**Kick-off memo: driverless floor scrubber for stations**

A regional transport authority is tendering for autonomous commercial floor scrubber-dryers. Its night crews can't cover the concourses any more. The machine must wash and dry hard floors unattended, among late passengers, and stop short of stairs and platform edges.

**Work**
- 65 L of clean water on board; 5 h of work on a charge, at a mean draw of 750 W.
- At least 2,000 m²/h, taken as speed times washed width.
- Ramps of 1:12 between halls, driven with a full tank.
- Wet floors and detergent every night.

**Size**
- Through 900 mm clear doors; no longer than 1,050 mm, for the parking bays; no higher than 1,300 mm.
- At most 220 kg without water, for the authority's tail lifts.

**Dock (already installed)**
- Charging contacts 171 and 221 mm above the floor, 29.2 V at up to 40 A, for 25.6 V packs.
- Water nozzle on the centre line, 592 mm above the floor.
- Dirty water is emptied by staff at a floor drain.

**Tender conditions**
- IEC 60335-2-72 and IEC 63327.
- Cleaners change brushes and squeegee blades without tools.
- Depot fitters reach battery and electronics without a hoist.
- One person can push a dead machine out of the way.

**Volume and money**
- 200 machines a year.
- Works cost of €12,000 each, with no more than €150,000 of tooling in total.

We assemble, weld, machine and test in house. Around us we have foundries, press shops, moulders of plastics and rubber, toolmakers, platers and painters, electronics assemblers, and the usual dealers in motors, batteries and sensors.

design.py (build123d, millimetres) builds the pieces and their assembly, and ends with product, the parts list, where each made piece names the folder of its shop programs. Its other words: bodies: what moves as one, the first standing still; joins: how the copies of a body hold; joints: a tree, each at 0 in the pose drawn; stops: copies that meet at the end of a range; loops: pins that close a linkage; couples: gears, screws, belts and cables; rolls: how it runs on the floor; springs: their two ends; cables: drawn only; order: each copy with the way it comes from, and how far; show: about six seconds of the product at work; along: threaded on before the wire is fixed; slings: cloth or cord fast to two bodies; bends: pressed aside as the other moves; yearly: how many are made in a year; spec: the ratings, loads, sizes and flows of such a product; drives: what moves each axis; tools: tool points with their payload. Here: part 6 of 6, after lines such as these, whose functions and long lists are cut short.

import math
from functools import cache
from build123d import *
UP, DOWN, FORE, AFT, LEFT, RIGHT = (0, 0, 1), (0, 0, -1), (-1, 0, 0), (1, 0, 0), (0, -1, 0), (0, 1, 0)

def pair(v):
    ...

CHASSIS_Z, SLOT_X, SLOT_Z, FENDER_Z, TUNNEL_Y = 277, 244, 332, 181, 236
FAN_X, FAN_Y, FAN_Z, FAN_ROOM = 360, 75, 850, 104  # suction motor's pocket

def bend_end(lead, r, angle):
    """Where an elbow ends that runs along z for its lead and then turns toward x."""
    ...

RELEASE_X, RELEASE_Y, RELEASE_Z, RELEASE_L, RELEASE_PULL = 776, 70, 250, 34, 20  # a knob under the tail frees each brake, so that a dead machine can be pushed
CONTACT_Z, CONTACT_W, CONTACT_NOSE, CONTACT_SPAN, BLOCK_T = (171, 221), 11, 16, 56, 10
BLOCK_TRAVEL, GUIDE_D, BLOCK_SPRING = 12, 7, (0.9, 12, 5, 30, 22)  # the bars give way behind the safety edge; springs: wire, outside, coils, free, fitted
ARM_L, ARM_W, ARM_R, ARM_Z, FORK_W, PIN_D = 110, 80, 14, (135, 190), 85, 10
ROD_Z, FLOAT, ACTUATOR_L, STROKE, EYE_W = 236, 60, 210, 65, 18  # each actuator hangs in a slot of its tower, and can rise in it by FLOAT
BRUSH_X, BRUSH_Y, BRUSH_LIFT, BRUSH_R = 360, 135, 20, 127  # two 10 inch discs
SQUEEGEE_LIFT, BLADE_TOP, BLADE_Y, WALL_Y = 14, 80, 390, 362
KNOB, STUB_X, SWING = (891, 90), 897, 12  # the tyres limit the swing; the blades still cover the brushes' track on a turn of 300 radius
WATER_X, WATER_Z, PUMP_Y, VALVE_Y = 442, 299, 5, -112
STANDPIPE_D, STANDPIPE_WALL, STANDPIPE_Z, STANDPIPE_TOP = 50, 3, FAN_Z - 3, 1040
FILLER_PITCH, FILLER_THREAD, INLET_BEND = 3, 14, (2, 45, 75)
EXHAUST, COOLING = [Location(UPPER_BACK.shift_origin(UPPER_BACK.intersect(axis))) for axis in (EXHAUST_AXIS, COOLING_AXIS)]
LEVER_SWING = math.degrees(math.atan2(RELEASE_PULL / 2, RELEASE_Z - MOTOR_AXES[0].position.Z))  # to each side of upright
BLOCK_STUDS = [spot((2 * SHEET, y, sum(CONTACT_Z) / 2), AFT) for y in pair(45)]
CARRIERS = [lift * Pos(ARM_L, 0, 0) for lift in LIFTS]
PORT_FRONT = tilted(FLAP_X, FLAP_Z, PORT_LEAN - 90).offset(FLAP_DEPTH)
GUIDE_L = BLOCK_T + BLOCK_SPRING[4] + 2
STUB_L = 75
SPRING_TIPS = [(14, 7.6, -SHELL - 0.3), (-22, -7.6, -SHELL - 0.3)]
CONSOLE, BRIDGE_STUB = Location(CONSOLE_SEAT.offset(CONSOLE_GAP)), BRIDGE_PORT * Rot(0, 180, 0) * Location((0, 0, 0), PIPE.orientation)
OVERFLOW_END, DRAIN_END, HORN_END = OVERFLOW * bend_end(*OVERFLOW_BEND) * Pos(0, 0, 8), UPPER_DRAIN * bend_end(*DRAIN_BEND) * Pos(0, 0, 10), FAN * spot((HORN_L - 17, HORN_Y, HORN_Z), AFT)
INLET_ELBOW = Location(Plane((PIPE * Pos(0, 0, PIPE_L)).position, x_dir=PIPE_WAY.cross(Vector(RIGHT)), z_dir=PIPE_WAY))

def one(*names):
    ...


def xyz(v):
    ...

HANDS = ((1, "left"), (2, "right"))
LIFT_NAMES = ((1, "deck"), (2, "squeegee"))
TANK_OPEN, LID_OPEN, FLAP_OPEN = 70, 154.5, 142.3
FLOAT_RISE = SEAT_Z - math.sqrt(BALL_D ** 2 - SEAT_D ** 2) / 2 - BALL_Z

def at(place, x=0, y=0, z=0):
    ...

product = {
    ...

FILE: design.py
    "loops": [loop for k, lift in LIFT_NAMES for loop in ({"between": [f"{lift} upper arm", f"{lift} carrier"], "at": xyz((CARRIERS[k - 1] * Pos(0, 0, ARM_Z[1])).position), "axis": RIGHT},
                                                          {"between": [f"{lift} lift", f"{lift} carrier"], "at": xyz((CARRIERS[k - 1] * Pos(0, 0, ROD_Z)).position), "axis": RIGHT})],
    "stops": [*[{"joint": "squeegee", "at": a, "between": one("Swing plate", "Stop sleeve")} for a in pair(SWING)], {"joint": "upper tank", "at": 0, "between": one("Upper tank", "Lower tank")},
              {"joint": "lid", "at": LID_OPEN, "between": one("Lid", "Upper tank")}, *[{"joint": "flap", "at": a, "between": one("Port flap", stop)} for a, stop in ((0, "Port frame"), (FLAP_OPEN, "Hinge rod"))],
              *[{"joint": "float", "at": a, "between": one("Float ball", "Float cage")} for a in (0, FLOAT_RISE)],
              *[{"joint": "contacts", "at": a, "between": one("Contact block", stop)} for a, stop in ((0, "Front panel"), (BLOCK_TRAVEL, "Block guide"))],
              *[{"joint": f"{hand} release", "at": a, "between": [f"Release knob-{k}", f"Brake release-{k}"]} for k, hand in HANDS for a in (0, RELEASE_PULL)]],
    "couples": [{"follows": f"{hand} lever", "drive": f"{hand} release", "ratio": 2 * LEVER_SWING / RELEASE_PULL, "cable": True} for _, hand in HANDS],
    "bends": [one("Lid seal", "Upper tank"), one("Coupling bellows", "Pipe flange")],
    "slings": [["Tank stay-1", "frame", "upper tank"]],
    "springs": [{"copy": "Flap spring-1", "from": ["frame", xyz(PORT_FRONT.from_local_coords(SPRING_TIPS[0]))], "to": ["flap", xyz(PORT_FRONT.from_local_coords(SPRING_TIPS[1]))]},
                *[{"copy": f"Block spring-{k}", "from": ["frame", xyz(at(stud_, z=GUIDE_L - 2))], "to": ["contacts", xyz(at(stud_, z=BLOCK_T))]} for k, stud_ in enumerate(BLOCK_STUDS, 1)]],
    "drives": [*[{"joint": f"{hand} wheel", "by": [f"Drive gearmotor-{k}", f"Drive output-{k}"], "rated": 20, "peak": 40, "speed": 550, "brake": True} for k, hand in HANDS],
               *[{"joint": f"{hand} brush", "by": [f"Brush motor-{k}", f"Brush shaft-{k}"], "rated": 11, "peak": 22, "speed": 1320} for k, hand in HANDS],
               *[{"joint": f"{lift} lift", "by": [f"Actuator-{k}", f"Actuator rod-{k}"], "rated": 1000, "peak": 1000, "speed": 12, "brake": True} for k, lift in LIFT_NAMES],
               {"joint": "fan", "by": one("Suction motor", "Impeller"), "rated": 0.18, "peak": 0.4, "speed": 102000}],
    "tools": [{"on": "Lower tank-1", "at": [330, 0, 470], "payload_kg": 65}],  # the water, which the work moves from the clean tank to the waste tank
    "rolls": {"along": FORE, "wheels": [["left wheel", "Tyre-1"], ["right wheel", "Tyre-2"], ["castor wheel", "Castor wheel-1"]]},
    "show": [{"move": {"deck lift": BRUSH_LIFT, "squeegee lift": SQUEEGEE_LIFT}, "seconds": 0.8},
             {"move": {"roll": 600, "left brush": 1440, "right brush": -1440, "fan": 3600, "squeegee": 8}, "seconds": 2, "steady": True},
             {"move": {"deck lift": -15, "squeegee lift": -20, "squeegee": 0}, "seconds": 0.8}, {"move": {"lid": 100, "flap": 60}, "seconds": 0.6}, {"move": {"lid": 0, "flap": 0}, "seconds": 0.5},
             {"move": {"upper tank": 60}, "seconds": 0.8}, {"move": {"upper tank": 0}, "seconds": 0.6}],
    "spec": {"size": [940, 800, 1170], "grams": 200000, "volts": 25.6, "watts": 750, "run_hours": 5,
             "flows": [{"of": "air", "in": xyz(at(BRIDGE_STUB, z=STUB_L - 3)), "out": xyz(at(INLET_ELBOW * bend_end(*INLET_BEND), z=1)), "bore": 30},
                       {"of": "air", "in": [FAN_X, FAN_Y, STANDPIPE_TOP - 3], "out": xyz(at(HORN_END, z=14)), "bore": 8},
                       {"of": "air", "in": xyz(at(EXHAUST, z=-27)), "out": xyz(at(EXHAUST, 5, 0, 42)), "bore": 6},
                       {"of": "water", "in": [WATER_X, VALVE_Y + 42, WATER_Z], "out": [WATER_X, VALVE_Y + 12, CHASSIS_Z - 21], "bore": 4}]},
}
